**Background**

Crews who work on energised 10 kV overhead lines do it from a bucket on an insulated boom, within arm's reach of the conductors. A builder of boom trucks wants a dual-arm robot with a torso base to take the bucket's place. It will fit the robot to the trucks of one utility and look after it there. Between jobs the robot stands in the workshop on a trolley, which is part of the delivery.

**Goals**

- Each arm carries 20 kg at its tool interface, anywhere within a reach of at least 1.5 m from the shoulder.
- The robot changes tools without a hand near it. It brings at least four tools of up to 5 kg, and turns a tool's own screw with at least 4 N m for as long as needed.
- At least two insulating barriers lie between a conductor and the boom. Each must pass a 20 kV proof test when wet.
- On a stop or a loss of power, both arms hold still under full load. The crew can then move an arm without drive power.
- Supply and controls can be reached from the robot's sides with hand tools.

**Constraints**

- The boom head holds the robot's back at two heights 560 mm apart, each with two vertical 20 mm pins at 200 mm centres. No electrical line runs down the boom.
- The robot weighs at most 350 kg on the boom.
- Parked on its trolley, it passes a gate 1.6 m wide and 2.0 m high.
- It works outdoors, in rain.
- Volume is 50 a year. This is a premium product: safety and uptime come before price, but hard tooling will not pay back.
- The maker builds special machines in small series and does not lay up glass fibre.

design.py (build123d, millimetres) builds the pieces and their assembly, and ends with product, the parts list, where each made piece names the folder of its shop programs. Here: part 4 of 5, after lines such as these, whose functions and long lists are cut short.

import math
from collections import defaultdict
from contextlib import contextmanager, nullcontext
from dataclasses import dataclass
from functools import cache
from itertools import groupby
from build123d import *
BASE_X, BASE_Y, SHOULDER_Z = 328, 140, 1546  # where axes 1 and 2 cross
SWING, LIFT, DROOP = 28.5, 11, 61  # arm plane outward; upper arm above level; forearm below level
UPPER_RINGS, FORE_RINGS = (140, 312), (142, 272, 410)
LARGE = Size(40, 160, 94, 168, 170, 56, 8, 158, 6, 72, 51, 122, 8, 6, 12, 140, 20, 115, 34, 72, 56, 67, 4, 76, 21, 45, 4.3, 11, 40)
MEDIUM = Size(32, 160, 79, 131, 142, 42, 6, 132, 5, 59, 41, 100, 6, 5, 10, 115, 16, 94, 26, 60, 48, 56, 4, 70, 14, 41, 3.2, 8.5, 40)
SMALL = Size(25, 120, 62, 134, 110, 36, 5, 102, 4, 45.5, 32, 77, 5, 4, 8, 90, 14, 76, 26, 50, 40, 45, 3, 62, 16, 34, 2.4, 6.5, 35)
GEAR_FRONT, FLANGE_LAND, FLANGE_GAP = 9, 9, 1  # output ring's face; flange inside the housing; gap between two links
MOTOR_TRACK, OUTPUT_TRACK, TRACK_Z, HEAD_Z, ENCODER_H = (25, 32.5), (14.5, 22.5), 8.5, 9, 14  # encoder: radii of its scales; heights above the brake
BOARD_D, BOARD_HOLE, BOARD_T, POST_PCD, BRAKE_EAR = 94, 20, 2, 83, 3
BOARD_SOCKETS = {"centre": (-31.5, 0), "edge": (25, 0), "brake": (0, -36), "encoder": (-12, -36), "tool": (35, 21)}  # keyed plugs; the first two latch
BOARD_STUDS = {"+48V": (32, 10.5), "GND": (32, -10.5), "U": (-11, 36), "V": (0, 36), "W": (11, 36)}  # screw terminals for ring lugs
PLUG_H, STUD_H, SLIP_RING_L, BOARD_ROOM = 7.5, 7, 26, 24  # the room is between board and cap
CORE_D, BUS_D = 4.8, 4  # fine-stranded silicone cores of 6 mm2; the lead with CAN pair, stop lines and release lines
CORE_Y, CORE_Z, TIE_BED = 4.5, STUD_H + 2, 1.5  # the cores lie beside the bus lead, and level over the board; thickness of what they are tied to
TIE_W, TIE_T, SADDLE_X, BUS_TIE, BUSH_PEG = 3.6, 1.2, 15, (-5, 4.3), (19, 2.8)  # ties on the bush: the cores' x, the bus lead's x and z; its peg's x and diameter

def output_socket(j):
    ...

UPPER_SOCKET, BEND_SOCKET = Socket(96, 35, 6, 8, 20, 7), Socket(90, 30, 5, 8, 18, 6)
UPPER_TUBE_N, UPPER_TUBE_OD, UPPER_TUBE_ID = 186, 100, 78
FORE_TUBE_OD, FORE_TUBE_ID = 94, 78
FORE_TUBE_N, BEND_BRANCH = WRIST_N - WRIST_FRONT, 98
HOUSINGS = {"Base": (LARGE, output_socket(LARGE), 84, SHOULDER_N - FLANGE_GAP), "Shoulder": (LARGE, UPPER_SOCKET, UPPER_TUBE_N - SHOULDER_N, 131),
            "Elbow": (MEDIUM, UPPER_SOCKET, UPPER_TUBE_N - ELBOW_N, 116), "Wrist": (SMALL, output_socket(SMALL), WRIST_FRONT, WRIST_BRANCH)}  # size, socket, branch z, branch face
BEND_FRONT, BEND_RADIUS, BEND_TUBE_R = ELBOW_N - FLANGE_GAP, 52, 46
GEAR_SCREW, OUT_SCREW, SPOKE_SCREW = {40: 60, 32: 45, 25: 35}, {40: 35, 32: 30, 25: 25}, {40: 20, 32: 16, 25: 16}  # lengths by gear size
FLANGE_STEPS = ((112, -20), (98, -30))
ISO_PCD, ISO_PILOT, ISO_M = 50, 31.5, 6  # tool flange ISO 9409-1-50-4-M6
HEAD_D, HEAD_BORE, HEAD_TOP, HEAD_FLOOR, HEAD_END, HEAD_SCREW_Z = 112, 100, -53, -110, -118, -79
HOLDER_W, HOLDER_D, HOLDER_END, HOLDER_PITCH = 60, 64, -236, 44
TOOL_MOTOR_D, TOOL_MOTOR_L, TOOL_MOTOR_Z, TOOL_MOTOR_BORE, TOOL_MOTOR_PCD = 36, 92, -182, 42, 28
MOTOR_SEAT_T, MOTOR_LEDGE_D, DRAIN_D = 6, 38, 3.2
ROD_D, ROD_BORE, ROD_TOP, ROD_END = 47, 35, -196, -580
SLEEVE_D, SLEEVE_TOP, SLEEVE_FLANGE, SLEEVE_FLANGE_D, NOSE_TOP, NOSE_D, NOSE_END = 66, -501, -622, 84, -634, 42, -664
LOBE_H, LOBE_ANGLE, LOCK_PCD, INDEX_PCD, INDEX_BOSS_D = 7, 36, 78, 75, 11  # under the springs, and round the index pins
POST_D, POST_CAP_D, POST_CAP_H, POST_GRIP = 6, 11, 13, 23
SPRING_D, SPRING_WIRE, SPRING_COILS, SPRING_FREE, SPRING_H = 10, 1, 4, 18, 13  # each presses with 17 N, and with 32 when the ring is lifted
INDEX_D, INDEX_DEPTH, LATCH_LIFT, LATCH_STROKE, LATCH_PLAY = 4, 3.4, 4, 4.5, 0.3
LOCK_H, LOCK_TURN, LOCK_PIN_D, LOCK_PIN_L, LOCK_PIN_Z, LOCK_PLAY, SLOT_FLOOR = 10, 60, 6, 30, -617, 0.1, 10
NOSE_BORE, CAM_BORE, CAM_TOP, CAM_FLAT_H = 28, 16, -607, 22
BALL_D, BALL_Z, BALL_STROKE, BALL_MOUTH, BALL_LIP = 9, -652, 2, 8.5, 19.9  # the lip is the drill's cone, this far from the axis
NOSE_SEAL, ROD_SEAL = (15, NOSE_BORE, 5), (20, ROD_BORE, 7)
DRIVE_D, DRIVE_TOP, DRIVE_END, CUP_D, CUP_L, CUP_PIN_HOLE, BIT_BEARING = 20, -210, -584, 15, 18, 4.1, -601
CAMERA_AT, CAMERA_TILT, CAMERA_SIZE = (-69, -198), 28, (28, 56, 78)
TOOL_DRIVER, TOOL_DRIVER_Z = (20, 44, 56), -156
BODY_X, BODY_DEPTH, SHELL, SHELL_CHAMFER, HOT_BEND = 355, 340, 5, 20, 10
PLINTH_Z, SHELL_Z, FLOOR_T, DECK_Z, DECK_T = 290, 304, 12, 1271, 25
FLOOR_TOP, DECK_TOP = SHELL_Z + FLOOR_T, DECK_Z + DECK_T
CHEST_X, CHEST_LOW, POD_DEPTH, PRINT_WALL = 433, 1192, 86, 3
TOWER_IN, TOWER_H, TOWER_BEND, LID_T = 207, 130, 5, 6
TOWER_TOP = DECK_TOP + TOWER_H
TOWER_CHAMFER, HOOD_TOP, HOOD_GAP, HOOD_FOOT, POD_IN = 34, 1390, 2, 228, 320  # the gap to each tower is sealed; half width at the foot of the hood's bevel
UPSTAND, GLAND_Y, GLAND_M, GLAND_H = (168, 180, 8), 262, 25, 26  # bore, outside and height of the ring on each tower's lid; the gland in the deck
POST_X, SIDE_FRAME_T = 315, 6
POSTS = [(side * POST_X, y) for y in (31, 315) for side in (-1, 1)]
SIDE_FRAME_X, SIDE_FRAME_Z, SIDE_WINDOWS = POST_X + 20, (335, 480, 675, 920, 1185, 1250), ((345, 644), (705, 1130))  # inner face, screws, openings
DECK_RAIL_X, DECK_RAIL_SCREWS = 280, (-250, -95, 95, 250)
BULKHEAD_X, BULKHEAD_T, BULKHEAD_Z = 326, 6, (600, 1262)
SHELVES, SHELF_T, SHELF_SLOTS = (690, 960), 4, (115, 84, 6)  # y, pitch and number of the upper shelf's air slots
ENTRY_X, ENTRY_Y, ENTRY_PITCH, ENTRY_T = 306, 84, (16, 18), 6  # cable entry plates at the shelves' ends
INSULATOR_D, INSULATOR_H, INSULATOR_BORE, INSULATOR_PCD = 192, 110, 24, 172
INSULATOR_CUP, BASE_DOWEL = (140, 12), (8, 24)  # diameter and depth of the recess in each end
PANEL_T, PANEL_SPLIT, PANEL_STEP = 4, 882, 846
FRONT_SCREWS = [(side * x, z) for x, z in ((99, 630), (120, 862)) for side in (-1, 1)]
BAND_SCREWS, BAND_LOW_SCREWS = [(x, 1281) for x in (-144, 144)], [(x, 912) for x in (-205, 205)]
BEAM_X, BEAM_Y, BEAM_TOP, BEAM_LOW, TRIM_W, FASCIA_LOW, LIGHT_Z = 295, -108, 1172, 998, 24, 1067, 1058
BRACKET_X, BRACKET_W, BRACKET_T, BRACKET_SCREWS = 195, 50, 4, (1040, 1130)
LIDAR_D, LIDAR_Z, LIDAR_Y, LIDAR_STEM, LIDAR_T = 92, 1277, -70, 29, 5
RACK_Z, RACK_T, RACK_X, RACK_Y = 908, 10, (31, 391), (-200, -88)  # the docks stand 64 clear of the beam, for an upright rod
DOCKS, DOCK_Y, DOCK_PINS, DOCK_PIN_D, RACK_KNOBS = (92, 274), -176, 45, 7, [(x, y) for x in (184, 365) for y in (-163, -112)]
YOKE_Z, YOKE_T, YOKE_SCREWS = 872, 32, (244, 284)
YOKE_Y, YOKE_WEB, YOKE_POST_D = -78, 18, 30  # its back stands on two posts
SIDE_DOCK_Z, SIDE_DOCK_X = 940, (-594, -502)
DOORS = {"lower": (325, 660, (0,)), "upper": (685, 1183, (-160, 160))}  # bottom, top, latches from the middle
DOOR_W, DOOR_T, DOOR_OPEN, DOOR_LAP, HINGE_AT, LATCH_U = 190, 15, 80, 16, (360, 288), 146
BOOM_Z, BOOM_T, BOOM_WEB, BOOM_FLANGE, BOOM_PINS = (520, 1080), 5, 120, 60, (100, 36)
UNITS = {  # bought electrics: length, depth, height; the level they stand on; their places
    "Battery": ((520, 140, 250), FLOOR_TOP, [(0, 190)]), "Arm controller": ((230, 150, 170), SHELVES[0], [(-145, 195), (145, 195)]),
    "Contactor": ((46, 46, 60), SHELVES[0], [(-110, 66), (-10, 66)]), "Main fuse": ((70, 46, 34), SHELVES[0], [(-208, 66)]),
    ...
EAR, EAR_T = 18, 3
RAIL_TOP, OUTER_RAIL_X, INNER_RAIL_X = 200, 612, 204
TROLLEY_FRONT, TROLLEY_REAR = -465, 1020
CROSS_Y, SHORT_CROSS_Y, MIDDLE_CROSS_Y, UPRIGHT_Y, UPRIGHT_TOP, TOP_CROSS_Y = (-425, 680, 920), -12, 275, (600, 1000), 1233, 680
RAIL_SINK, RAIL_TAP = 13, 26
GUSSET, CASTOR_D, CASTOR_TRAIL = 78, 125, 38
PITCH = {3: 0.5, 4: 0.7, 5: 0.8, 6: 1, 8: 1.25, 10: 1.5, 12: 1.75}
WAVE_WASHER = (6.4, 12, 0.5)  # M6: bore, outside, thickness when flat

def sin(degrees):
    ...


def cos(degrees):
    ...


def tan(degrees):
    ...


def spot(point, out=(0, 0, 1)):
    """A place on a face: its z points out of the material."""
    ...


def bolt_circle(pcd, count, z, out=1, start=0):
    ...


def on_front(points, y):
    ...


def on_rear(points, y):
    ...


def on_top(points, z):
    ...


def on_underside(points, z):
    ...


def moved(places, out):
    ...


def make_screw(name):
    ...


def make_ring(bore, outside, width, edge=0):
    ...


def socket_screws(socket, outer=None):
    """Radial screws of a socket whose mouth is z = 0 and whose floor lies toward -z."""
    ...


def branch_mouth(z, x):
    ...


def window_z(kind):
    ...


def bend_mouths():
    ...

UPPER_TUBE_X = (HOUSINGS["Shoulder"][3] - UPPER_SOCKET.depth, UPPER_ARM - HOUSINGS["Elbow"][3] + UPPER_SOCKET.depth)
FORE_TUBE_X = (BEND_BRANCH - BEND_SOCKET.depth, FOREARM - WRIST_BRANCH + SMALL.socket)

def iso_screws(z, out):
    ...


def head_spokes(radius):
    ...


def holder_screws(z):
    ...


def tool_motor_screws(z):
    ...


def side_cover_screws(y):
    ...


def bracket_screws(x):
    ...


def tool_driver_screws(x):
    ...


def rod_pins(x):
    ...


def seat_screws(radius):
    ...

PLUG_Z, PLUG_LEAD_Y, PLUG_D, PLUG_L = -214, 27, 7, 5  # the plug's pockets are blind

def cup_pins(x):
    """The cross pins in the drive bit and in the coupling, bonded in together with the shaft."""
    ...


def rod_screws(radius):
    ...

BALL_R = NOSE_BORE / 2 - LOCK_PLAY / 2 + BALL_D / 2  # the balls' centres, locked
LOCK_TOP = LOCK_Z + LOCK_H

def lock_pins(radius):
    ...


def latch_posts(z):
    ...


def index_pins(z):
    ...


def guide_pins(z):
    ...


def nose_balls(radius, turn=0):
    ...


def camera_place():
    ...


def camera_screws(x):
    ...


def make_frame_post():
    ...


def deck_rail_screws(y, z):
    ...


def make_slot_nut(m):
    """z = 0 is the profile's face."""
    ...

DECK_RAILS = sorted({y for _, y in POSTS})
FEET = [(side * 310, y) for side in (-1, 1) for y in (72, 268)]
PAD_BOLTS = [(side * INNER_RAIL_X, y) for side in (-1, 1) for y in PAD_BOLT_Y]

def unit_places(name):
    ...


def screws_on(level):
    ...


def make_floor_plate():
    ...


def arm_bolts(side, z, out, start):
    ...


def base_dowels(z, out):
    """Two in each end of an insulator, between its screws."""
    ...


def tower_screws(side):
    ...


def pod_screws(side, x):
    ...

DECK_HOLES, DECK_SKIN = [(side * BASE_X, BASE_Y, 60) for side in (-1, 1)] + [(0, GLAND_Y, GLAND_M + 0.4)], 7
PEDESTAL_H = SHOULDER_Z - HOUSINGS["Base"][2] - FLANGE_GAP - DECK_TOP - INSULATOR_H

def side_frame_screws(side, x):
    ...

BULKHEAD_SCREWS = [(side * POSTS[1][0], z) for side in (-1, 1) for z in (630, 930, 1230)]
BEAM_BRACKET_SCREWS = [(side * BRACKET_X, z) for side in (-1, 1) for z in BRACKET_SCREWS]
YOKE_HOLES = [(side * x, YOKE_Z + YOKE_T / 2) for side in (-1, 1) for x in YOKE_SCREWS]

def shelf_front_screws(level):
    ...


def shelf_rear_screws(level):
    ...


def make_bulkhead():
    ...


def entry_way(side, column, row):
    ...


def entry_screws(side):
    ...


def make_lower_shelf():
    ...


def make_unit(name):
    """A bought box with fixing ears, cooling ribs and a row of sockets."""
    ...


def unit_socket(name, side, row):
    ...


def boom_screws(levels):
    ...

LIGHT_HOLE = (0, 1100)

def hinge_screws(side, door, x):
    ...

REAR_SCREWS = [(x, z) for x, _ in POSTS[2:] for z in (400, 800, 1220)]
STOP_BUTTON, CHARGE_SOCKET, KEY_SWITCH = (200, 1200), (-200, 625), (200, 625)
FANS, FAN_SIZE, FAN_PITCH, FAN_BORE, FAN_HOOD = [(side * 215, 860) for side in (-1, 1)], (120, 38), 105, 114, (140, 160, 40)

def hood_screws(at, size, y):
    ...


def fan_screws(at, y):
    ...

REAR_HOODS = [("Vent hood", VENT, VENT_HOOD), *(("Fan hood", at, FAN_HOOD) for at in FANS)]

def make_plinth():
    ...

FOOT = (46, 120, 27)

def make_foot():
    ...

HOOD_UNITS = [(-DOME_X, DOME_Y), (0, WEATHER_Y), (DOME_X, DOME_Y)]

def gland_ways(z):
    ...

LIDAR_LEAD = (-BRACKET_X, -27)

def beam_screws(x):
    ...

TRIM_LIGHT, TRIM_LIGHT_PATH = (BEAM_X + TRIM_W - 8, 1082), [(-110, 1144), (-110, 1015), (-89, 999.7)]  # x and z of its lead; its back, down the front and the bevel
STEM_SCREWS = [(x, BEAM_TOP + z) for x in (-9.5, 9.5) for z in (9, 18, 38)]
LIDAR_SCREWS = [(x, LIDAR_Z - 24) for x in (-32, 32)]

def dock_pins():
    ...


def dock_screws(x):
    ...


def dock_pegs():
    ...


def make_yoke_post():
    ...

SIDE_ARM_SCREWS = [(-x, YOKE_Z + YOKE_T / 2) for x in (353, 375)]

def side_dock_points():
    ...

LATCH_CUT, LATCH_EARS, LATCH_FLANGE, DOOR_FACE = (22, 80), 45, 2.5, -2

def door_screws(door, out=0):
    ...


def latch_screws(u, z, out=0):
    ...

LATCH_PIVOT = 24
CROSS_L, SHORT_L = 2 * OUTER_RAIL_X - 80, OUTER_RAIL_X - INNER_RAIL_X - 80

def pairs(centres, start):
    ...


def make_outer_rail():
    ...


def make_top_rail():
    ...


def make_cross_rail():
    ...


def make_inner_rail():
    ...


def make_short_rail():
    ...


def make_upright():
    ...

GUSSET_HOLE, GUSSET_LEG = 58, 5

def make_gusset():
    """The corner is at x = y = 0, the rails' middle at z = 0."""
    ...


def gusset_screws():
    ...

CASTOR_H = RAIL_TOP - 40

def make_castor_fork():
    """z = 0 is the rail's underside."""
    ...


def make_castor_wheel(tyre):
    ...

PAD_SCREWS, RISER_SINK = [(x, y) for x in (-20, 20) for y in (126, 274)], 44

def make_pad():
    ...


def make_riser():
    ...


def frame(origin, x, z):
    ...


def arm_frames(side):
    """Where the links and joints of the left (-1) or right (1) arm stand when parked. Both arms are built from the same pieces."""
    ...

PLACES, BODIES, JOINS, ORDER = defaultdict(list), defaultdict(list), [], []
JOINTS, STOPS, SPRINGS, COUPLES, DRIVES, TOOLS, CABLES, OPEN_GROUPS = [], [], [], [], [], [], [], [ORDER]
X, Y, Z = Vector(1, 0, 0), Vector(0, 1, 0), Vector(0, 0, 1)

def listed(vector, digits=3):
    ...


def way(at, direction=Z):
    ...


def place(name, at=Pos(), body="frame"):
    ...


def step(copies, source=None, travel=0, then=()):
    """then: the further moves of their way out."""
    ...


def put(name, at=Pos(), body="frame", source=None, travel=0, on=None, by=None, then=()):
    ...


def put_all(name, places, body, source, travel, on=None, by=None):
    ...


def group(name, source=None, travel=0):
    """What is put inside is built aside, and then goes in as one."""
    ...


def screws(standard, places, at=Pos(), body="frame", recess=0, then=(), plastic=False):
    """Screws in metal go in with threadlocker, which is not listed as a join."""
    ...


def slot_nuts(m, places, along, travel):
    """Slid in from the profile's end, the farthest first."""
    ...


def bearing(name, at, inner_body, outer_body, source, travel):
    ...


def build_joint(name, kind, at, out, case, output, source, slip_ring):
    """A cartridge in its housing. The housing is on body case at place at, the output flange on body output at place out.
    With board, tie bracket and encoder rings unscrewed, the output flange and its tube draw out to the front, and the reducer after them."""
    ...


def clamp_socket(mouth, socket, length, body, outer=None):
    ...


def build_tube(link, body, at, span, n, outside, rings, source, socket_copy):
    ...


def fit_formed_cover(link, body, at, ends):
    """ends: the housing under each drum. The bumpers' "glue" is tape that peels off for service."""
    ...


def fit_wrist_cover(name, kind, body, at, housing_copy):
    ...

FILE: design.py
def build_lock(arm, at, body, sleeve):
    """The balls go in through the far holes, then the cam; the lock ring's two pins catch it. The rings fit either way round: each arm has a spring at the front."""
    name, latch, up, turned = f"{arm} tool lock", f"{arm} tool latch", way(at), at * Rot(0, 0, 180 * (arm == "right"))
    balls = []
    for k, p in enumerate(at * p for p in nose_balls(BALL_R)):
        ball = f"{arm} lock ball {k + 1}"
        balls.append((ball, p, put("Lock ball", p, ball, -way(p), 55)))
    cam = put("Lock cam", at, name, -up, 75)
    ring = put("Lock ring", turned, name, up, 135)
    drivers = [put("Dowel 6x30", at * p, name, way(at * p), 45, ring, "press") for p in lock_pins(CAM_BORE / 2 + 1)]
    JOINS.extend([pin, cam, "glue"] for pin in drivers)
    with group(f"{arm} latch ring", up, 135):
        cover = put("Latch ring", turned, latch)
        pins = put_all("Dowel 4x20", [turned * p for p in index_pins(SLEEVE_FLANGE - INDEX_DEPTH)], latch, -up, 25, cover, "press")
    seats = [turned * p for p in latch_posts(LOCK_TOP + LOBE_H)]
    for spring, seat in zip(put_all("Latch spring", seats, name, up, 20), seats):
        SPRINGS.append({"copy": spring, "from": [latch, listed(seat.position)], "to": [name, listed(seat.position + up * SPRING_H)]})
    posts = put_all("Latch post", moved(seats, -LOBE_H), name, up, 30)
    screws("ISO4762 M3x30", latch_posts(LOCK_TOP + POST_GRIP), turned, name)
    centre = listed((at * Pos(0, 0, LOCK_PIN_Z)).position)
    JOINTS.append({"name": name, "type": "hinge", "on": body, "moves": name, "at": centre, "axis": listed(up), "range": [-LOCK_TURN, 0],
        "after": {latch: LATCH_LIFT}, "holds_by": [pins[0], sleeve]})
    JOINTS.append({"name": latch, "type": "slide", "on": name, "moves": latch, "at": centre, "axis": listed(up), "range": [0, LATCH_STROKE]})
    STOPS.extend({"joint": name, "at": end, "between": [drivers[0], sleeve]} for end in (-LOCK_TURN, 0))
    STOPS.extend({"joint": latch, "at": end, "between": [cover, other]} for end, other in ((0, ring), (LATCH_STROKE, posts[0])))
    for ball, p, _ in balls:
        JOINTS.append({"name": ball, "type": "slide", "on": body, "moves": ball, "at": listed(p.position), "axis": listed(way(p), 6), "range": [-BALL_STROKE, 0],
            "after": {name: -LOCK_TURN}, "holds_by": "load"})


def build_rod(arm, at, body):
    spindle, up, across = f"{arm} tool drive", way(at), way(at, X)
    flange = put("Tool flange", at, body, -up, 25)
    clamp_socket(at * Pos(0, 0, -FLANGE_GAP), output_socket(SMALL), 20, body, FLANGE_STEPS[0][0] / 2)
    with group(f"{arm} adapter", -up, 15):
        adapter = put("Flange adapter", at, body)
        put("Dowel 6x16", at * bolt_circle(ISO_PCD, 1, FLANGE_STEPS[1][1] - 8)[0], body, up, 15, adapter, "press")
    screws("ISO4762 M6x20", iso_screws(FLANGE_STEPS[1][1] - 8, -1), at, body)
    with group(f"{arm} rod head", -up, 45):
        holder = put("Rod holder", at, body)
        with group(f"{arm} tool motor", up, 100):
            put("Motor seat", at, body)
            motor = place("Tool motor", at * Pos(0, 0, TOOL_MOTOR_Z), body), place("Tool motor shaft", at * Pos(0, 0, TOOL_MOTOR_Z), spindle)
            step(motor, up, 35)
            screws("ISO4762 M3x12", tool_motor_screws(TOOL_MOTOR_Z - MOTOR_SEAT_T), at, body)
        screws("ISO10642 M3x16", seat_screws(HOLDER_W / 2), at, body)
        put("Rod head", at, body, up, 40)
        screws("ISO4762 M5x16", holder_screws(HEAD_FLOOR), at, body)
        put("Tool driver", at, body, across, 20)
        screws("ISO4762 M3x8", tool_driver_screws(HOLDER_W / 2 + 3), at, body)
        put("Camera bracket", at, body, -across, 20)
        screws("ISO4762 M3x8", bracket_screws(HOLDER_W / 2 + 3), at, body)
        put("Wrist camera", at, body, way(at * camera_place(), -X), 20)
        screws("ISO4762 M3x30", camera_screws(4 - CAMERA_SIZE[0] / 2), at, body)
        front = Y * round(-way(at, Y).Y)
        put("Camera plug", at * frame(front * (HOLDER_D / 2 - 2) + Z * PLUG_Z, -X, front), body, -Y, 15, holder, "glue")
        put("Blanking plug", at * spot(-front * (HOLDER_D / 2 - 2) + Z * PLUG_Z, -front), body, Y, 10, holder, "press")
    screws("ISO10642 M5x12", head_spokes(HEAD_D / 2 - 0.5), at, body)
    with group(f"{arm} rod", -up, 50):
        sleeve = put("Coupler sleeve", at, body)
        put("Nose seal", at * Pos(0, 0, BIT_BEARING - 0.5) * Rot(180, 0, 0), body, up, 115, sleeve, "press")
        build_lock(arm, at, body, sleeve)
        with group(f"{arm} drive shaft", up, 200):
            bit = put("Drive bit", at, spindle)
            shaft = put("Drive shaft", at, spindle, up, 25, bit, "glue")
            coupling = put("Drive coupling", at, spindle, up, 25, shaft, "glue")
            for p, cup in zip(cup_pins(-DRIVE_D / 2), (bit, coupling)):
                put("Dowel 4x20", at * p, spindle, across, 25, cup, "glue")
            rings = bearing("Bit bearing", at * Pos(0, 0, BIT_BEARING), spindle, body, -up, 85)
        JOINS.extend([[rings[0], bit, "press"], [rings[1], sleeve, "press"]])
        put_all("Dowel 4x20", [at * p for p in moved(guide_pins(NOSE_TOP), -8)], body, -up, 15, sleeve, "press")
        rod = put("Rod", at, body, up, 400, sleeve, "glue")
        put("Rod seal", at * Pos(0, 0, ROD_TOP - ROD_SEAL[2]), body, up, 20, rod, "press")
        for p in rod_screws(0):
            put("Saddle washer", at * frame(p.position, Z, way(p)), body, way(at * p), 10)
            screws("ISO7380 M5x16", [p * Pos(0, 0, SLEEVE_D / 2 + 3)], at, body)
    JOINS.append([rod, holder, "glue"])
    screws("ISO4762 M5x10", rod_pins(HOLDER_W / 2), at, body)
    put("Side cover", at, body, across, 60)
    screws("ISO7380 M3x8", side_cover_screws(HOLDER_D / 2 + 2.5), at, body)
    tip = listed((at * Pos(0, 0, NOSE_END)).position)
    JOINTS.append({"name": spindle, "type": "hinge", "on": body, "moves": spindle, "at": tip, "axis": listed(up)})
    DRIVES.append({"joint": spindle, "by": list(motor), "rated": 5, "peak": 12, "speed": 900})
    TOOLS.append({"on": sleeve, "at": tip, "payload_kg": 20})


# The reducers' rated and repeated peak torque in N m, and degrees a second; at 75 % efficiency the motors give the peaks with 7, 4 and 2.4 N m.
# With 20 kg at the coupler and the arm stretched level, shoulder, elbow and wrist hold 629, 388 and 173 N m, and the peaks leave 2 m/s2 to speed up.
# Those are over the limits for the mean torque (586, 281, 140 N m), and the drums hold no larger reducers: the controller times that pose, and carries 20 kg
# for longer only within 1.5 m of the shoulder, 0.85 of the elbow and 0.6 of the wrist, measured level, as with the rod 40 degrees up at a line.
# The brakes hold 1280, 640 and 360 N m: 2.0, 1.6 and 2.1 times the stretched load.
RATINGS = {LARGE: (382, 841, 90), MEDIUM: (178, 484, 120), SMALL: (87, 217, 180)}
# The limits either way are the controller's, which also keeps the arms off the body and each other; no hard stops
AXES = (("base", "Base", 180), ("shoulder", "Shoulder", 175), ("elbow", "Elbow", 160), ("wrist 1", "Wrist", 180), ("wrist 2", "Wrist", 180), ("wrist 3", "Wrist", 360))


def build_arm(side):
    arm, f = {-1: "left", 1: "right"}[side], arm_frames(side)
    links = ["frame", *(f"{arm} {link}" for link in ("turret", "upper arm", "forearm", "middle wrist", "end wrist", "rod"))]
    at, out, upper, fore = f["housings"], f["outputs"], f["upper arm"], f["forearm"]
    parked = (side * SWING, LIFT - 90, -LIFT - DROOP, 0, 0, 0)  # from the middle of each range
    ends = [(links[k + 1], links[k]) if k < 2 else (links[k], links[k + 1]) for k in range(6)]  # the bodies of housing and output

    def joint(k, source):
        name, kind, reach = AXES[k]
        name, j = f"{arm} {name}", HOUSINGS[kind][0]
        stator, rotor, gear = build_joint(name, kind, at[k], out[k], *ends[k], source, slip_ring=k == 5)
        axis, centre = listed(way(upper, Y) * side if k in (1, 2, 3) else way(at[k]), 6), listed(at[k].position, 4)
        JOINTS.append({"name": name, "type": "hinge", "on": links[k], "moves": links[k + 1], "at": centre, "axis": axis,
            "range": [-reach - parked[k], reach - parked[k]]})
        JOINTS.append({"name": f"{name} rotor", "type": "hinge", "on": ends[k][0], "moves": f"{name} rotor", "at": centre, "axis": axis})
        COUPLES.append({"follows": f"{name} rotor", "drive": name, "ratio": (j.ratio + 1) * (-1 if k < 2 else 1),
            "between": [gear[2], gear[0 if k < 2 else 1]], "unit": True})
        DRIVES.append({"joint": name, "by": [stator, rotor], **dict(zip(("rated", "peak", "speed"), RATINGS[j])), "brake": True})
        return f"{kind} housing-{len(PLACES[f'{kind} housing'])}"

    def clamp_branch(k, length):
        _, socket, b, face = HOUSINGS[AXES[k][1]]
        clamp_socket(at[k] * branch_mouth(b, face), socket, length, ends[k][0])

    with group(f"{arm} arm", Z, 40):
        turret = joint(0, None)
        shoulder = joint(1, way(at[1]))
        clamp_branch(0, SPOKE_SCREW[40])
        tube = build_tube("Upper arm", links[2], upper, UPPER_TUBE_X, UPPER_TUBE_N, UPPER_TUBE_OD, UPPER_RINGS, way(upper, X), shoulder)
        clamp_branch(1, 16)
        elbow = joint(2, way(upper, X))
        JOINS.append([elbow, tube, "glue"])
        clamp_branch(2, 16)
        bend = fore * frame((0, BEND_FRONT, 0), X, -Y)
        casting = put("Elbow bend", bend, links[3], way(bend), 30)
        clamp_socket(bend * bend_mouths()[0], output_socket(MEDIUM), SPOKE_SCREW[32], links[3])
        tube = build_tube("Forearm", links[3], fore, FORE_TUBE_X, FORE_TUBE_N, FORE_TUBE_OD, FORE_RINGS, way(fore, X), casting)
        clamp_socket(bend * bend_mouths()[1], BEND_SOCKET, 12, links[3])
        wrist = joint(3, way(fore, X))
        JOINS.append([wrist, tube, "glue"])
        clamp_branch(3, 12)
        with group(f"{arm} hand", -way(at[3]), 40):
            middle = joint(4, None)
            end = joint(5, -way(at[4]))
            clamp_branch(5, SPOKE_SCREW[25])
            build_rod(arm, out[5], links[6])
            fit_wrist_cover("End wrist", "wrist 3", links[5], f["wrist 3"], end)
        clamp_branch(4, SPOKE_SCREW[25])
        fit_wrist_cover("Middle wrist", "wrist 2", links[4], f["wrist 2"], middle)
        fit_formed_cover("Forearm", links[3], fore, {"wrist": wrist})
        fit_formed_cover("Upper arm", links[2], upper, {"shoulder": shoulder, "elbow": elbow})
    mouth = Pos(side * BASE_X, BASE_Y, DECK_TOP + INSULATOR_H + PEDESTAL_H)
    for p in socket_screws(output_socket(LARGE)):  # the two under the shoulder are brought in from the side
        screws(f"ISO10642 M{LARGE.spoke_m}x{SPOKE_SCREW[40]}", [p], mouth, then=[way(at[4]) * math.copysign(160, way(p).dot(way(at[4])))] * (way(p).dot(way(at[1])) > 0.9))
    fit_formed_cover("Base", links[1], f["base"], {"base": turret})
    wire_arm(side, arm, at, out, ends, upper, fore)


def build_trolley():
    mid, top = RAIL_TOP - 20, UPRIGHT_TOP + 20
    along_y = lambda x, y, z: frame((x, y, z), X * math.copysign(1, x), Y)
    along_x = lambda x, y, z: frame((x, y, z), Y * math.copysign(1, y), X)
    corners = [(side * x, y, side * sx, sy) for side in (-1, 1) for x, sx in ((OUTER_RAIL_X - 40, -1), (INNER_RAIL_X + 40, 1))
        for y, sy in ((CROSS_Y[0] + 40, 1), (SHORT_CROSS_Y - 40, -1))]
    corners += [(side * (INNER_RAIL_X - 40), y + 40, -side, 1) for side in (-1, 1) for y in (CROSS_Y[0], MIDDLE_CROSS_Y)]
    gussets = [frame((x, y, mid), X * sx if sx * sy > 0 else Y * sy, Z) for x, y, sx, sy in corners]
    feet = [g * p * Pos(0, 0, -GUSSET_LEG) for g in gussets for p in gusset_screws()]
    castors = [(side * (OUTER_RAIL_X - 20), y, 90 - 90 * side) for side in (-1, 1)
        for y in (CROSS_Y[0] - 8, 950)] + [(-INNER_RAIL_X - 20, 95, 240), (INNER_RAIL_X - 20, 100, 235), (-INNER_RAIL_X - 20, 420, 80), (INNER_RAIL_X - 20, 400, 215)]
    faces = feet + on_underside([c[:2] for c in castors], CASTOR_H) + on_top([(side * INNER_RAIL_X + x, y) for side in (-1, 1) for x, y in PAD_SCREWS], RAIL_TOP)

    def rail(name, at, length, source=None, travel=0):
        nuts = [p for p in faces if (q := (at.inverse() * p).position) and abs(q.X) < 40.1 and abs(q.Y) < 20.1 and 0 < q.Z < length]
        if not nuts:
            return put(name, at, "frame", source, travel)
        with group(f"{name.lower()} {len(PLACES[name]) + 1}", source, travel):
            put(name, at)
            slot_nuts(8, nuts, way(at), length)

    inner_l = CROSS_Y[1] - CROSS_Y[0] - 80
    rail("Cross rail", along_x(-CROSS_L / 2, CROSS_Y[0], mid), CROSS_L)
    for side in (-1, 1):
        rail("Inner rail", along_y(side * INNER_RAIL_X, CROSS_Y[0] + 40, mid), inner_l, Y, 50)
    rail("Cross rail", along_x(-CROSS_L / 2, CROSS_Y[1], mid), CROSS_L, Y, 50)
    bores = [(side * INNER_RAIL_X + d, mid) for side in (-1, 1) for d in (-20, 20)]
    screws("ISO4762 M8x90", on_front(bores, CROSS_Y[0] - 40 + RAIL_SINK) + on_rear(bores, CROSS_Y[1] + 40 - RAIL_SINK), recess=RAIL_SINK)
    side_screws = lambda side, ys, z: screws("ISO4762 M8x90", [spot((side * (OUTER_RAIL_X + 40 - RAIL_SINK), y, z), (side, 0, 0)) for y in pairs(ys, 0)],
        recess=RAIL_SINK)
    for side in (-1, 1):
        rail("Outer rail", along_y(side * OUTER_RAIL_X, TROLLEY_FRONT, mid), TROLLEY_REAR - TROLLEY_FRONT, X * side, 50)
        side_screws(side, CROSS_Y[:2], mid)
        rail("Short rail", along_x(side * (OUTER_RAIL_X + INNER_RAIL_X) / 2 - SHORT_L / 2, SHORT_CROSS_Y, mid), SHORT_L, Z, 50)
    rail("Short rail", along_x(-SHORT_L / 2, MIDDLE_CROSS_Y, mid), SHORT_L, Z, 50)
    rail("Cross rail", along_x(-CROSS_L / 2, CROSS_Y[2], mid), CROSS_L, Z, 50)
    for g in gussets:
        put("Gusset", g, "frame", Z, 50)
        screws("ISO7380 M8x16", gusset_screws(), g)
    for side in (-1, 1):
        side_screws(side, CROSS_Y[2:], mid)
        cores = [(side * OUTER_RAIL_X + d, y) for y in UPRIGHT_Y for d in (-20, 20)]
        put_all("Upright", [Pos(side * OUTER_RAIL_X, y, RAIL_TOP) for y in UPRIGHT_Y], "frame", Z, 30)
        screws("ISO7380 M8x60", on_underside(cores, RAIL_TOP - 40))
        put("Top rail", along_y(side * OUTER_RAIL_X, UPRIGHT_Y[0] - 20, top), "frame", Z, 30)
        screws("ISO7380 M8x60", on_top(cores, top + 20))
    put("Cross rail", along_x(-CROSS_L / 2, TOP_CROSS_Y, top), "frame", Z, 50)
    for side in (-1, 1):
        side_screws(side, [TOP_CROSS_Y], top)
        put("Pad", Pos(side * INNER_RAIL_X, 0, 0), "frame", Z, 30)
        put("Riser", Pos(side * INNER_RAIL_X, 0, 0), "frame", Z, 30)
        screws("ISO4762 M8x70", on_top(PAD_SCREWS, SHELL_Z - RISER_SINK), Pos(side * INNER_RAIL_X, 0, 0))
    for x, y, turn in castors:
        at = Pos(x, y, CASTOR_H) * Rot(0, 0, turn)
        axle = at * spot((CASTOR_TRAIL, 0, CASTOR_D / 2 - CASTOR_H), Y)
        step([place("Castor fork", at), place("Castor hub", axle), place("Castor tyre", axle)], -Z, 20)


def fit_units(level):
    hung = level == DECK_Z
    for name, (_, z, _) in UNITS.items():
        if z == level:
            put_all(name, unit_places(name), "frame", -Z if hung else Z, 30)
    heads = on_underside(screws_on(level), level - EAR_T) if hung else on_top(screws_on(level), level + EAR_T)
    screws({FLOOR_TOP: "ISO4762 M5x12", DECK_Z: "ISO4762 M4x12"}.get(level, "ISO4762 M4x8"), heads)


def build_frame():
    with group("floor", Z, 40):
        put("Floor plate")
        put_all("Frame post", [Pos(x, y, FLOOR_TOP) for x, y in POSTS], "frame", Z, 30)
        screws("ISO10642 M8x30", on_underside(POSTS, SHELL_Z))
        put("Plinth", Pos(), "frame", -Z, 20)
        put_all("Foot", [Pos(x, y, PLINTH_Z) for x, y in FEET], "frame", -Z, 20)
        screws("ISO4762 M8x40", on_underside(FEET, PLINTH_Z - FOOT[2] + 11))
    screws("ISO4762 M10x35", on_top(PAD_BOLTS, FLOOR_TOP))
    front, rear = POSTS[0][1] - 20, POSTS[2][1]
    slot_nuts(8, on_rear(REAR_SCREWS + boom_screws(BOOM_Z), rear + 20) + side_frame_screws(-1, SIDE_FRAME_X) + side_frame_screws(1, SIDE_FRAME_X), Z, DECK_Z - FLOOR_TOP)
    slot_nuts(6, on_front(BULKHEAD_SCREWS, front) + [p for z in SHELVES for p in on_front(shelf_rear_screws(z), rear - 20)], Z, DECK_Z - FLOOR_TOP)
    put("Bulkhead", Pos(), "frame", -Y, 30)
    screws("ISO10642 M6x16", on_front(BULKHEAD_SCREWS, SHELL))
    fit_units(FLOOR_TOP)
    for name, level in zip(("Lower shelf", "Upper shelf"), SHELVES):
        put(name, Pos(), "frame", Z, DECK_Z - level + 50)
        washers, way_in = on_rear(shelf_front_screws(level), front + SHELF_T), [-Z * 30, Y * BODY_DEPTH]
        step([place("Wave washer M6", at) for at in washers], Y, 13, way_in)  # they also keep the screws' tips off the shell
        screws("ISO7380 M6x10", moved(washers, WAVE_WASHER[2]), then=way_in)
        screws("ISO7380 M6x16", on_front(shelf_rear_screws(level), rear - 20 - SHELF_T))
        fit_units(level)
        put_all("Cable entry plate", [Pos(0, ENTRY_Y, level) * Rot(0, 0, turn) * Pos(0, -ENTRY_Y, 0) for turn in (0, 180)], "frame", Z, 15)
        screws("ISO4762 M4x10", on_top(entry_screws(-1) + entry_screws(1), level + ENTRY_T))
    put_all("Yoke post", on_front(YOKE_HOLES, SHELL), "frame", -Y, 10)
    screws("ISO4762 M8x25", on_rear(YOKE_HOLES, SHELL + BULKHEAD_T))
    for side in (-1, 1):
        put("Side frame", Pos(side * (SIDE_FRAME_X + SIDE_FRAME_T / 2), 0, 0), "frame", X * side, 20)
        screws("ISO7380 M8x16", side_frame_screws(side, SIDE_FRAME_X + SIDE_FRAME_T))
        put_all("Hinge post", [p for door in DOORS for p in hinge_screws(side, door, SIDE_FRAME_X + SIDE_FRAME_T)], "frame", X * side, 15)
    with group("deck", Z, 120):
        put("Deck")
        put("Cable gland", Pos(0, GLAND_Y, DECK_TOP), "frame", Z, 20)
        put("Gland nut", Pos(0, GLAND_Y, DECK_TOP - DECK_SKIN - 5), "frame", -Z, 30)
        for k, y in enumerate(DECK_RAILS):
            with group(f"deck rail {k + 1}", -Z, 20):
                put("Deck rail", frame((-DECK_RAIL_X, y, DECK_Z - 20), Y, X))
                slot_nuts(8, deck_rail_screws(y, DECK_Z), X, 2 * DECK_RAIL_X)
            screws("ISO10642 M8x35", deck_rail_screws(y, DECK_TOP))
        for side in (-1, 1):
            foot = Pos(side * BASE_X, BASE_Y, DECK_TOP)
            with group(f"insulator {side + 2}", Z, 20):
                insulator = put("Base insulator", foot)
                for z, out in ((0, -1), (INSULATOR_H, 1)):
                    put_all("Dowel 8x24", [foot * p for p in moved(base_dowels(z, out), -BASE_DOWEL[1] / 2)], "frame", Z * out, 20, insulator, "press")
            screws("ISO4762 M8x40", arm_bolts(side, DECK_Z + 9, -1, 22.5))
            put("Pedestal", Pos(side * BASE_X, BASE_Y, DECK_TOP + INSULATOR_H), "frame", Z, 20)
            screws("ISO4762 M8x30", arm_bolts(side, DECK_TOP + INSULATOR_H + 9, 1, 0))
        fit_units(DECK_Z)
    screws("ISO10642 M8x45", on_top(POSTS, DECK_TOP))

def build_shells():
    put("Body shell", Pos(), "frame", -Y, BODY_DEPTH + 90)
    put("Kick plate", Pos(), "frame", -Y, 20, "Floor plate-1", "glue")
    put("Front panel", Pos(), "frame", -Y, 20)
    screws("ISO10642 M4x10", on_front(FRONT_SCREWS, SHELL - PANEL_T))
    with group("rear panel", Y, 60):
        put("Rear panel")
        for name, at in zip(("Stop button", "Charge socket", "Key switch"), on_rear([STOP_BUTTON, CHARGE_SOCKET, KEY_SWITCH], BODY_DEPTH)):
            put(name, at, "frame", Y, 45)
            put("Panel nut M22", at * Pos(0, 0, -SHELL - 5), "frame", -Y, 40)
        put_all("Fan", [Pos(x, BODY_DEPTH - SHELL, z) for x, z in FANS], "frame", -Y, 10)
        screws("ISO10642 M4x12", [p for at in FANS for p in fan_screws(at, BODY_DEPTH)])
        for name, (x, z), size in REAR_HOODS:
            put(name, Pos(x, BODY_DEPTH, z), "frame", Y, 10)
            screws("TAPPING 2.9x9.5", hood_screws((x, z), size, BODY_DEPTH + 2.5))
    screws("ISO7380 M8x16", on_rear(REAR_SCREWS, BODY_DEPTH))
    put_all("Boom spacer", on_rear(boom_screws(BOOM_Z), BODY_DEPTH - SHELL), "frame", Y, 15)
    put_all("Boom bracket", [Pos(0, 0, z) for z in BOOM_Z], "frame", Y, 30)
    screws("ISO4762 M8x20", on_rear(boom_screws(BOOM_Z), BODY_DEPTH + BOOM_T))
    with group("hood", Z, 50):
        hood = put("Hood")
        for name, at in zip(("Antenna", "Sensor head", "Antenna"), on_top(HOOD_UNITS, HOOD_TOP)):
            put(name, Pos(at.position), "frame", Z, 25)
            put("Panel nut M16", Pos(at.position) * Pos(0, 0, -SHELL - 5), "frame", -Z, 20)
    screws("ISO7380 M4x12", on_rear(BAND_SCREWS, BODY_DEPTH))
    for side, name in ((-1, "Left"), (1, "Right")):
        put(f"{name} pod", Pos(), "frame", X * side, 130)
        screws("ISO10642 M3x10", pod_screws(side, CHEST_X))
        put_all("Tower post", [Pos(x, y, DECK_TOP) for x, y in tower_screws(side)], "frame", Z, 15)
        turned = Rot(0, 90 - 90 * side, 0)
        tower = put("Tower", Pos(0, 0, DECK_TOP + TOWER_H / 2) * turned, "frame", Z, 180)
        seal = place(f"{name} hood seal")
        OPEN_GROUPS[-1].append({"put": [seal], "in_place": "poured"})
        JOINS.extend([seal, other, "glue"] for other in (hood, tower))
        lid = put("Tower lid", Pos(0, 0, TOWER_TOP + LID_T / 2) * turned, "frame", Z, 50, tower, "glue")
        put("Upstand", Pos(side * BASE_X, BASE_Y, TOWER_TOP + LID_T), "frame", Z, 40, lid, "glue")
        screws("ISO7380 M4x16", on_top(tower_screws(side), TOWER_TOP + LID_T), plastic=True)
    put("Chest panel", Pos(), "frame", -Y, 90)
    screws("ISO10642 M4x16", on_front(BAND_SCREWS + BAND_LOW_SCREWS, -PANEL_T))
    bracket, _ = put_all("Beam bracket", [Pos(side * BRACKET_X, 0, 0) for side in (-1, 1)], "frame", -Y, 20)
    screws("ISO4762 M6x20", on_front(BEAM_BRACKET_SCREWS, -PANEL_T - BRACKET_T))
    put("Grommet", on_underside([LIDAR_LEAD], BEAM_TOP - PANEL_T - BRACKET_T)[0], "frame", -Z, 12, bracket, "glue")
    with group("beam", -Y, 90):
        beam = put("Beam")
        put("Fascia", Pos(), "frame", Z - Y, 20, beam, "glue")
        put("Beam liner", Pos(), "frame", Y + Z, 20, beam, "glue")
        put("Grommet", Pos(*LIDAR_LEAD, BEAM_TOP), "frame", Z, 15, beam, "glue")
        put("Long light strip", frame((0, BEAM_Y, LIGHT_Z), X, -Y), "frame", -Y, 10, beam, "glue")
        for side, name in ((-1, "Left"), (1, "Right")):
            trim = put(f"{name} trim", Pos(), "frame", X * side, 20, beam, "glue")
            put("Short light strip", Pos(side * TRIM_LIGHT[0], 0, 0), "frame", -Y, 10, trim, "glue")
            put(f"{name} cheek", Pos(), "frame", X * side, 100, trim, "glue")
    post = Pos(-BRACKET_X, 0, 0)
    screws("ISO7380 M4x10", [*beam_screws(BRACKET_X)[0], *beam_screws(BRACKET_X)[1], *beam_screws(-BRACKET_X)[1]])
    put("Lidar foot", post, "frame", Z, 20)
    screws("ISO4762 M4x16", moved(beam_screws(0)[0], 8), post)
    with group("lidar", Z, 150):
        put("Lidar plate", post)
        put("Lidar", post, "frame", Y, 10)
        screws("ISO4762 M3x12", on_front(LIDAR_SCREWS, LIDAR_Y - LIDAR_T), post)
    screws("ISO4762 M3x12", on_front(STEM_SCREWS, LIDAR_Y - LIDAR_T), post)


def build_rack():
    top = RACK_Z + RACK_T
    for side in (-1, 1):
        turned = Rot(0, 90 - 90 * side, 0)
        with group(f"yoke {side + 2}", -Y, 40) if side < 0 else nullcontext():
            put("Rack yoke", Pos(0, 0, YOKE_Z + YOKE_T / 2) * turned, "frame", -Y, 20 * (side > 0))
            if side < 0:
                put("Side arm", Pos(), "frame", Y, 20)
                screws("ISO4762 M5x20", on_rear(SIDE_ARM_SCREWS, YOKE_Y + 12))
                dock = put("Side dock", Pos(), "frame", Z, 20)
                (knob, bolt), pin = side_dock_points()
                put("Short knob", Pos(*knob, SIDE_DOCK_Z + RACK_T), "frame", Z, 25)
                screws("ISO4762 M6x20", on_top([bolt], SIDE_DOCK_Z + RACK_T))
                put("Dock pin", Pos(*pin, SIDE_DOCK_Z + RACK_T), "frame", Z, 15, dock, "glue")
        screws("ISO4762 M8x35", on_front([p for p in YOKE_HOLES if p[0] * side > 0], YOKE_Y - YOKE_WEB))
        put_all("Rack spacer", [Pos(side * x, y, YOKE_Z + YOKE_T) for x, y in RACK_KNOBS], "frame", Z, 10)
        with group(f"rack {side + 2}", -Y, 130):
            plate = put("Rack plate", Pos(0, 0, top - RACK_T / 2) * turned)
            put_all("Dock pin", [Pos(side * x, y, top) for x, y in dock_pins()], "frame", Z, 15, plate, "glue")
            put_all("Dowel 4x20", on_underside([(side * x, y) for x, y in dock_pegs()], top), "frame", -Z, 25, plate, "press")
            put_all("Dock block", [Pos(side * x, 0, top) for x in DOCKS], "frame", Z, 10)
            screws("ISO7380 M4x16", on_top([p for x in DOCKS for p in dock_screws(side * x)], top + 8))
        put_all("Long knob", [Pos(side * x, y, top) for x, y in RACK_KNOBS], "frame", Z, 28)


def build_door(side, kind):
    name, title, (low, high, latches) = f"{'left' if side < 0 else 'right'} {kind} door", kind.capitalize(), DOORS[kind]
    shut = frame((side * HINGE_AT[0], HINGE_AT[1], (low + high) / 2), -Y, Z * side)
    at, out = shut * Rot(0, 0, DOOR_OPEN), way(shut * Rot(0, 0, DOOR_OPEN), Y)
    with group(name, X * side, 30):
        leaf = put(f"{title} door", at, name)
        put(f"{title} gasket", at, name, -out, 10, leaf, "glue")
        cams = {}
        for k, z in enumerate(latches):
            latch, cam = at * Pos(LATCH_U, 0, z), f"{name} latch {k + 1}"
            pair = place("Latch", latch, name), place("Latch cam", latch, cam)
            step(pair, -out, 30)
            screws("TAPPING 2.9x13", latch_screws(LATCH_U, z, LATCH_FLANGE), at, name)
            JOINTS.append({"name": cam, "type": "hinge", "on": name, "moves": cam, "at": listed((latch * Pos(0, 0, LATCH_PIVOT)).position),
                "axis": listed(out, 6), "range": [0, 90], "holds_by": list(pair)})
            cams[cam] = 90
        step([place(f"{title} hinge wing", at, name), place(f"{title} hinge base", shut)], -way(at, X), 30)
        screws("TAPPING 2.9x13", door_screws(kind, 2), at, name)
    screws("ISO7380 M6x12", hinge_screws(side, kind, BODY_X + 2))
    JOINTS.append({"name": name, "type": "hinge", "on": "frame", "moves": name, "at": listed(shut.position), "axis": listed(Z * side),
        "range": [-DOOR_OPEN, 10], "after": cams, "holds_by": "hand"})


def build_robot():
    build_trolley()
    build_frame()
    build_shells()
    build_rack()
    for side in (-1, 1):
        for kind in DOORS:
            build_door(side, kind)
    for side in (-1, 1):
        build_arm(side)
    wire_body()


RED, BLUE, VIOLET, ORANGE, PLAIN = "red rubber", "blue rubber", "#6a3fa0 rubber", "orange rubber", "black rubber"
TOOL_LEAD_D, FEED_D = 5, 14  # the feed has cores and bus lead in one 30 kV sheath
ARM_WIRES = ((CORE_Y, "+48V", CORE_D, RED), (0, None, BUS_D, VIOLET), (-CORE_Y, "GND", CORE_D, PLAIN))  # side by side
BEND = 3.3  # a cable's bends, in diameters
PHASES = ((150, "U", RED), (270, "V", BLUE), (30, "W", PLAIN))  # angle in the bundle, terminal


def on(body, at, *points):
    return [(body, (at * Pos(p)).position) for p in points]


def cable(d, finish, corners):
    """Straight from corner to corner, each bent to BEND diameters where the legs have room."""
    legs = [b - a for (_, a), (_, b) in zip(corners, corners[1:])]
    halves = [0, *(tan(a.get_angle(b) / 2) for a, b in zip(legs, legs[1:])), 0]
    room = [leg.length / (a + b + 1e-9) for leg, a, b in zip(legs, halves, halves[1:])]
    through = [(*corners[0], legs[0])]
    for k, (body, point) in enumerate(corners[1:-1]):
        back = min(BEND * d, *room[k:k + 2]) * halves[k + 1]
        through += [(body, point + leg.normalized() * s * back, leg) for s, leg in ((-1, legs[k]), (1, legs[k + 1]))]
    through.append((*corners[-1], legs[-1]))
    apart = [p for p, after in zip(through, through[1:]) if (p[1] - after[1]).length > 0.5] + through[-1:]
    CABLES.append({"d": d, "finish": finish, "through": [[body, listed(point, 2), listed(leg.normalized())] for body, point, leg in apart]})


def wire_joint(j, case, at):
    """The leads of motor, brake and encoder go round the board's edge to their terminals."""
    top, edge = j.board_z + BOARD_T, BOARD_D / 2 + 2.5
    for angle, phase, finish in PHASES:
        x, r = 0.65 * j.lead_d * cos(angle), j.lead_r + 0.65 * j.lead_d * sin(angle)
        stud = BOARD_STUDS[phase]
        far = stud[1] + max(15, 5 * j.lead_d)
        cable(j.lead_d, finish, on(case, at, (x, r, j.stator_z + j.stack), (x, r, j.plate_end + 7), (stud[0], far, j.board_z - 9), (stud[0], far, top + STUD_H),
            (*stud, top + STUD_H)))
    for d, socket, radius, z in ((2, "brake", j.brake_d / 2, j.plate_end + 5), (1.8, "encoder", MOTOR_TRACK[1] + 3, j.brake_end + HEAD_Z + 1.25)):
        plug, high = Vector(BOARD_SOCKETS[socket]), Z * (top + PLUG_H + BEND * d)
        out = plug.normalized()
        cable(d, ORANGE, on(case, at, out * radius + Z * z, out * edge + Z * z, out * edge + high, plug + high, plug + Z * top))


def wire_arm(side, arm, at, out, ends, upper, fore):
    """The cores in and out of a joint share its two studs, so the board carries only its own motor's current.
    On one side of each axis the harness is tied to a bush, on the other to a bracket (under the base, the feed's sheath holds it).
    It twists between the two, where its cores lie loose and bowed, and not at its lugs and plugs."""
    kinds, rod, hand = [kind for _, kind, _ in AXES], ends[5][1], out[5]
    tops = [HOUSINGS[kind][0].board_z + BOARD_T for kind in kinds]
    arch = PLUG_H + 3 * BUS_D
    for k, kind in enumerate(kinds):
        wire_joint(HOUSINGS[kind][0], ends[k][0], at[k])
    mouth = (side * (BASE_X - 4), BASE_Y, DECK_TOP + INSULATOR_H)
    (_, depth, height), _, places = UNITS["Arm isolator"]
    low = DECK_Z - 0.75 * height
    cable(FEED_D, ORANGE, on("frame", Pos(), (places[side > 0][0] + side * depth / 2, BASE_Y, low), (*mouth[:2], low), mouth))
    (_, _, box), level, boxes = UNITS["Brake release"]
    (x, y), inner = boxes[side > 0], places[side > 0][0] + side * 25
    cable(FEED_D, ORANGE, on("frame", Pos(), (x, y, level + box + 8), (x, y, level + box + 40), (inner, y - 20, DECK_Z - height - 30), (inner, y - 20, DECK_Z - height)))
    for e, stud, d, finish in ARM_WIRES:
        def centre(k):
            """From the output flange through the centre tube and the bush to the board."""
            top, (x, y) = tops[k], BOARD_STUDS[stud] if stud else BOARD_SOCKETS["centre"]
            end = [(0, e, top + CORE_Z), (SADDLE_X + 6, e, top + CORE_Z), (x, y, top + CORE_Z)] if stud else [(BUS_TIE[0], e, top - 6),
                (BUS_TIE[0], e, top + arch), (x, y, top + arch), (x, y, top)]
            return on(ends[k][1], at[k], (0, e, 20)) + on(ends[k][0], at[k], (3, e, top / 2), (0, e, top - 25), *end)

        def branch(k):
            """From the board down beside the motor and out through the window."""
            j, _, b, _ = HOUSINGS[kinds[k]]
            top, (x, y), z = tops[k], BOARD_STUDS[stud] if stud else BOARD_SOCKETS["edge"], max(b, window_z(kinds[k]) - 10)
            over = [(x, y, top + STUD_H + 3), (j.wire_r, e, top + STUD_H + 3)] if stud else [(x, y, top), (x, y, top + arch), (x + 21, e, top + arch),
                (j.wire_r, e, top - 2)]
            return on(ends[k][0], at[k], *over, (j.wire_r, e, z), (j.wire_r + 22, e, z))

        feed = on("frame", Pos(), (mouth[0], BASE_Y + e, mouth[2])) + on("frame", at[0], (0, e, -12))
        bend = on(ends[2][1], fore, (0, BEND_FRONT - 20, e), (0, FORE_TUBE_N + 24, e), (24, FORE_TUBE_N, e), (BEND_BRANCH, FORE_TUBE_N, e))
        for corners in (feed + centre(0), branch(0) + centre(1), branch(1) + branch(2)[::-1], centre(2)[::-1] + bend + branch(3)[::-1],
                        centre(3)[::-1] + branch(4)[::-1], centre(4)[::-1] + branch(5)[::-1]):
            cable(d, finish, corners)
    top, (x, y) = tops[5], BOARD_SOCKETS["centre"]
    cable(BUS_D, VIOLET, on(ends[5][0], at[5], (x, y, top), (x, y, top + arch), (-2, 0, top + arch), (-2, 0, top + 1.5)))
    x, y = BOARD_SOCKETS["tool"]
    cable(3, RED, on(ends[5][0], at[5], (x, y, top), (x, y, top + arch), (x - 12, 4, top + arch), (3, 0, top + arch), (3, 0, top + 1.5)))
    cable(TOOL_LEAD_D, PLAIN, on(rod, hand, (0, 0, top - SLIP_RING_L - 7), (0, 0, -46), (40, 0, -94), (40, 0, TOOL_DRIVER_Z + 20)))
    front, motor_top = round(-way(hand, Y).Y), TOOL_MOTOR_Z + TOOL_MOTOR_L
    cable(3, ORANGE, on(rod, hand, (10, 0, motor_top), (10, 0, motor_top + 13), (35.6, 0, motor_top + 13), (35.6, 0, TOOL_DRIVER_Z + 20)))
    cable(5, PLAIN, on(rod, hand, (-49, front * 6, -156), (-56, front * 48, -152), (-50, front * 44, PLUG_Z + 8), (-26, front * 37.5, PLUG_Z),
        (-13, front * 37.5, PLUG_Z)))
    cable(2.5, VIOLET, on(rod, hand, (3.5, front * PLUG_LEAD_Y, PLUG_Z), (42, front * PLUG_LEAD_Y, PLUG_Z), (42, front * 19, PLUG_Z + 16),
        (42, front * 19, TOOL_DRIVER_Z - 36)))


def terminal(name, copy, side, row):
    """The top of one of a unit's sockets."""
    return tuple((unit_places(name)[copy] * Pos(*unit_socket(name, side, row), UNITS[name][0][2] + 8)).position)


def wire_body():
    def lead(d, finish, *corners):
        cable(d, finish, on("frame", Pos(), *corners))

    def rise(point, z):
        return [point, (*point[:2], z)]

    def arch(d, finish, a, z, b):
        lead(d, finish, *rise(a, z), *rise(b, z)[::-1])

    def climb(d, finish, a, za, gap, zb, b):
        """From one level to another through an entry plate."""
        lead(d, finish, *rise(a, za), (*gap, za), (*gap, zb), *rise(b, zb)[::-1])

    t = terminal
    # 48 V: 25 mm2 from the battery, 10 mm2 to each arm, 6 mm2 from the charging socket
    climb(10, RED, t("Battery", 0, -1, -1), 630, entry_way(-1, 0, 0), 790, t("Main fuse", 0, -1, 1))
    arch(10, RED, t("Main fuse", 0, 1, 1), 800, t("Contactor", 0, -1, -1))
    arch(10, RED, t("Contactor", 0, 1, -1), 800, t("Contactor", 1, -1, -1))
    climb(10, PLAIN, t("Battery", 0, 1, -1), 630, entry_way(1, 0, 0), 920, t("Arm controller", 1, 1, -1))
    for copy, side in ((0, -1), (1, 1)):
        arch(7, RED, t("Contactor", 1, 1, side), 905, t("Arm controller", copy, -side, -1))
        climb(7, RED, t("Arm controller", copy, side, 1), 900, entry_way(side, 0, 1), 1135, t("Arm isolator", copy, -1, side))
        climb(7, PLAIN, t("Arm controller", copy, side, 0.5), 930, entry_way(side, 0, 0), 1125, t("Arm isolator", copy, -1, 0))
        climb(5, VIOLET, t("Arm controller", copy, -side, 0.5), 915, entry_way(side, -1, 1), 1145, t("Arm isolator", copy, -1, -side))
    arch(7, PLAIN, t("Arm controller", 1, -1, 1), 905, t("Arm controller", 0, 1, 1))
    climb(7, ORANGE, t("Arm controller", 1, 1, -0.5), 895, entry_way(1, -1, -1), 1020, t("Braking resistor", 0, 1, 0))
    arch(5, RED, t("Main fuse", 0, 1, -1), 840, t("Converter", 0, -1, 0))
    arch(5, PLAIN, t("Converter", 0, 1, -1), 940, t("Arm controller", 1, -1, 0))
    x, z = CHARGE_SOCKET
    way_up = entry_way(-1, 1, 1)
    lead(5, RED, (x, BODY_DEPTH - 30, z + 4), (x, 270, z + 4), (*way_up, z + 4), (*way_up, 765), *rise(t("Main fuse", 0, -1, -1), 765)[::-1])
    for d, finish, (x, z), side in ((5, PLAIN, (x, z - 4), -1), (4, ORANGE, KEY_SWITCH, 1)):
        lead(d, finish, (x, BODY_DEPTH - 30, z), (x, 270, z), *rise(t("Battery", 0, side, 1), z)[::-1])
    # 24 V: 2 x 4 mm2 to the fuse block, 2 x 0.75 or 0.5 mm2 behind its fuses
    climb(9, BLUE, t("Converter", 0, 1, 1), 790, entry_way(1, 1, 0), 1105, t("Fuse block", 0, 1, 0))
    for d, z, way_out, load in ((5, 1090, (1, -1), ("Computer", 1, -1, -1)), (5, 1090, (-1, -1), ("Computer", 0, 1, -1)), (4, 1140, (-1, 0), ("Network switch", 0, -1, 1)),
                                (4, 1130, (1, 1), ("Radio bridge", 0, 1, 1)), (4, 1190, (-1, 1), ("Safety relay", 0, -1, 1))):
        arch(d, BLUE, t("Fuse block", 0, *way_out), z, t(*load))
    for x, z in FANS:
        corner = (math.copysign(abs(x) - 45, x), BODY_DEPTH - SHELL - FAN_SIZE[1] / 2, z + FAN_SIZE[0] / 2)
        arch(3, BLUE, t("Fuse block", 0, -1, 0), 1168, corner)
    # Stop circuit, two channels in each lead
    x, z = STOP_BUTTON
    lead(5, ORANGE, (x, BODY_DEPTH - 40, z), (x, 282, z), (110, 282, z - 15), *rise(t("Safety relay", 0, 1, -1), z - 15)[::-1])
    arch(4, ORANGE, t("Radio bridge", 0, 1, -1), 1165, t("Safety relay", 0, 1, 1))
    for copy, side in ((0, -1), (1, 1)):
        climb(4, ORANGE, t("Contactor", copy, -1, 1), 860 + 10 * copy, entry_way(-1, -1, copy - 1), 1055 + 10 * copy, t("Safety relay", 0, side, 0.5))
        climb(4, ORANGE, t("Arm controller", copy, -side, -0.5), 890, entry_way(side, 0, -1), 1155, t("Safety relay", 0, side, 0))
        arch(4, ORANGE, t("Safety relay", 0, side, -0.5), 1150, t("Arm isolator", copy, 1, -side))
    # Network, sensors and lights
    arch(5, VIOLET, t("Network switch", 0, 1, -1), 1030, t("Radio bridge", 0, -1, 1))
    for copy, side in ((0, -1), (1, 1)):
        arch(5, VIOLET, t("Network switch", 0, 1, 1 - copy), 1110 + 10 * copy, t("Computer", copy, -side, -0.5))
        climb(5, VIOLET, t("Arm controller", copy, side, 0), 908, entry_way(side, 1, 1), 1075, t("Computer", copy, side, 1))
    for (x, y), socket, k in zip(HOOD_UNITS, ((0, 1, 1), (0, 1, 0.5), (1, -1, 1)), (2, 1, 0)):
        hole, z = tuple(gland_ways(0)[k].position + Y * GLAND_Y)[:2], DECK_TOP + GLAND_H + 17
        lead(5, PLAIN, (x, y, HOOD_TOP - 16), (x, y, z + 10 * (not x)), (*hole, z - 5 * (not x)), (*hole, 1160), *rise(t("Computer", *socket), 1100)[::-1])
    z = LIGHT_HOLE[1]
    lead(5, PLAIN, (*LIDAR_LEAD, LIDAR_Z - LIDAR_D / 2 - 1), (*LIDAR_LEAD, z + 10), (-10, LIDAR_LEAD[1], z + 10), (-10, 40, z + 10),
        *rise(t("Network switch", 0, -1, -1), z + 10)[::-1])
    starts = [[(0, BEAM_Y, LIGHT_Z), (0, -80, LIGHT_Z), (0, -50, z)]] + [[(side * TRIM_LIGHT[0], -110, TRIM_LIGHT[1]),
        (side * TRIM_LIGHT[0], -80, TRIM_LIGHT[1]), (side * 5, -80, z)] for side in (-1, 1)]
    for start, socket in zip(starts, ((1, -1, 0.5), (0, 1, 0), (1, 1, 0))):
        lead(3, BLUE, *start, (start[-1][0], 60, z), *rise(t("Computer", *socket), z)[::-1])


# ================================================================ The product
ALUMINIUM, LAMINATE = "aluminium 6061-T6", "FR4"
YELLOW, BLACK, DARK, GREY, SILVER = "#f0b016 paint", "#202126 plastic", "#34363c paint", "#9c9e96 paint", "#c9ccd2 aluminium"
EPOXY = "#6f7a72 paint"  # the insulating coat of the links under their covers
ENCODER = "dual absolute ring encoder, magnetic nonius scales 65 and 45, 19 bit, BiSS-C, 3.3 V"


def made(folder, material, finish):
    return {"folder": folder, "material": material, "finish": finish}


def bought(name, finish, grams, **more):
    return {"bought": name, "finish": finish, "grams": grams, **more}


def tapped(places, m, depth, pitch=None):
    return [{"male": False, "d": m, "pitch": pitch or PITCH[m], "from": listed(at.position), "to": listed((at * Pos(0, 0, -depth)).position)} for at in places]


def stud(m, z0, z1, pitch=None):
    return [{"male": True, "d": m, "pitch": pitch or PITCH[m], "from": [0, 0, z0], "to": [0, 0, z1]}]


def board_post(j):
    return bought(f"hexagon spacer M3 x {j.post}, male-female", "brass", 3, threads=stud(3, 0, -9) + tapped([Pos(0, 0, j.post)], 3, 9))


def copies(name, piece):
    return [at * piece for at in PLACES[name]]


def both_arms(**angles):
    mirror_sign = {"base": -1, "wrist 2": -1, "wrist 3": -1}
    return {f"{arm} {name}": value * (mirror_sign.get(name, 1) if arm == "left" else 1) for arm in ("left", "right")
        for name, value in ((k.replace("_", " "), v) for k, v in angles.items())}


if __name__ == "__main__":
    build_robot()
    assembly = Compound(children=[
        *copies("Cross rail", make_cross_rail()),  # Cross rail
        *copies("Slot nut M8", make_slot_nut(8)),  # Slot nut M8
        *copies("Inner rail", make_inner_rail()),  # Inner rail
        *copies("Cap screw M8x90", make_screw("ISO4762 M8x90")),  # Cap screw M8x90
        *copies("Outer rail", make_outer_rail()),  # Outer rail
        *copies("Short rail", make_short_rail()),  # Short rail
        *copies("Gusset", make_gusset()),  # Gusset
        *copies("Button screw M8x16", make_screw("ISO7380 M8x16")),  # Button screw M8x16
        *copies("Upright", make_upright()),  # Upright
        *copies("Button screw M8x60", make_screw("ISO7380 M8x60")),  # Button screw M8x60
        *copies("Top rail", make_top_rail()),  # Top rail
        *copies("Pad", make_pad()),  # Pad
        *copies("Riser", make_riser()),  # Riser
        *copies("Cap screw M8x70", make_screw("ISO4762 M8x70")),  # Cap screw M8x70
        *copies("Castor fork", make_castor_fork()),  # Castor fork
        *copies("Castor hub", make_castor_wheel(False)),  # Castor hub
        *copies("Castor tyre", make_castor_wheel(True)),  # Castor tyre
        *copies("Floor plate", make_floor_plate()),  # Floor plate
        *copies("Frame post", make_frame_post()),  # Frame post
        *copies("Sunk screw M8x30", make_screw("ISO10642 M8x30")),  # Sunk screw M8x30
        *copies("Plinth", make_plinth()),  # Plinth
        *copies("Foot", make_foot()),  # Foot
        *copies("Cap screw M8x40", make_screw("ISO4762 M8x40")),  # Cap screw M8x40
        *copies("Cap screw M10x35", make_screw("ISO4762 M10x35")),  # Cap screw M10x35
        *copies("Slot nut M6", make_slot_nut(6)),  # Slot nut M6
        *copies("Bulkhead", make_bulkhead()),  # Bulkhead
        *copies("Yoke post", make_yoke_post()),  # Yoke post
        *copies("Cap screw M8x25", make_screw("ISO4762 M8x25")),  # Cap screw M8x25
        *copies("Sunk screw M6x16", make_screw("ISO10642 M6x16")),  # Sunk screw M6x16
        *copies("Battery", make_unit("Battery")),  # Battery
        *copies("Cap screw M5x12", make_screw("ISO4762 M5x12")),  # Cap screw M5x12
        *copies("Lower shelf", make_lower_shelf()),  # Lower shelf
        *copies("Wave washer M6", make_ring(*WAVE_WASHER)),  # Wave washer M6
        *copies("Button screw M6x10", make_screw("ISO7380 M6x10")),  # Button screw M6x10
        *copies("Button screw M6x16", make_screw("ISO7380 M6x16")),  # Button screw M6x16
        *copies("Arm controller", make_unit("Arm controller")),  # Arm controller
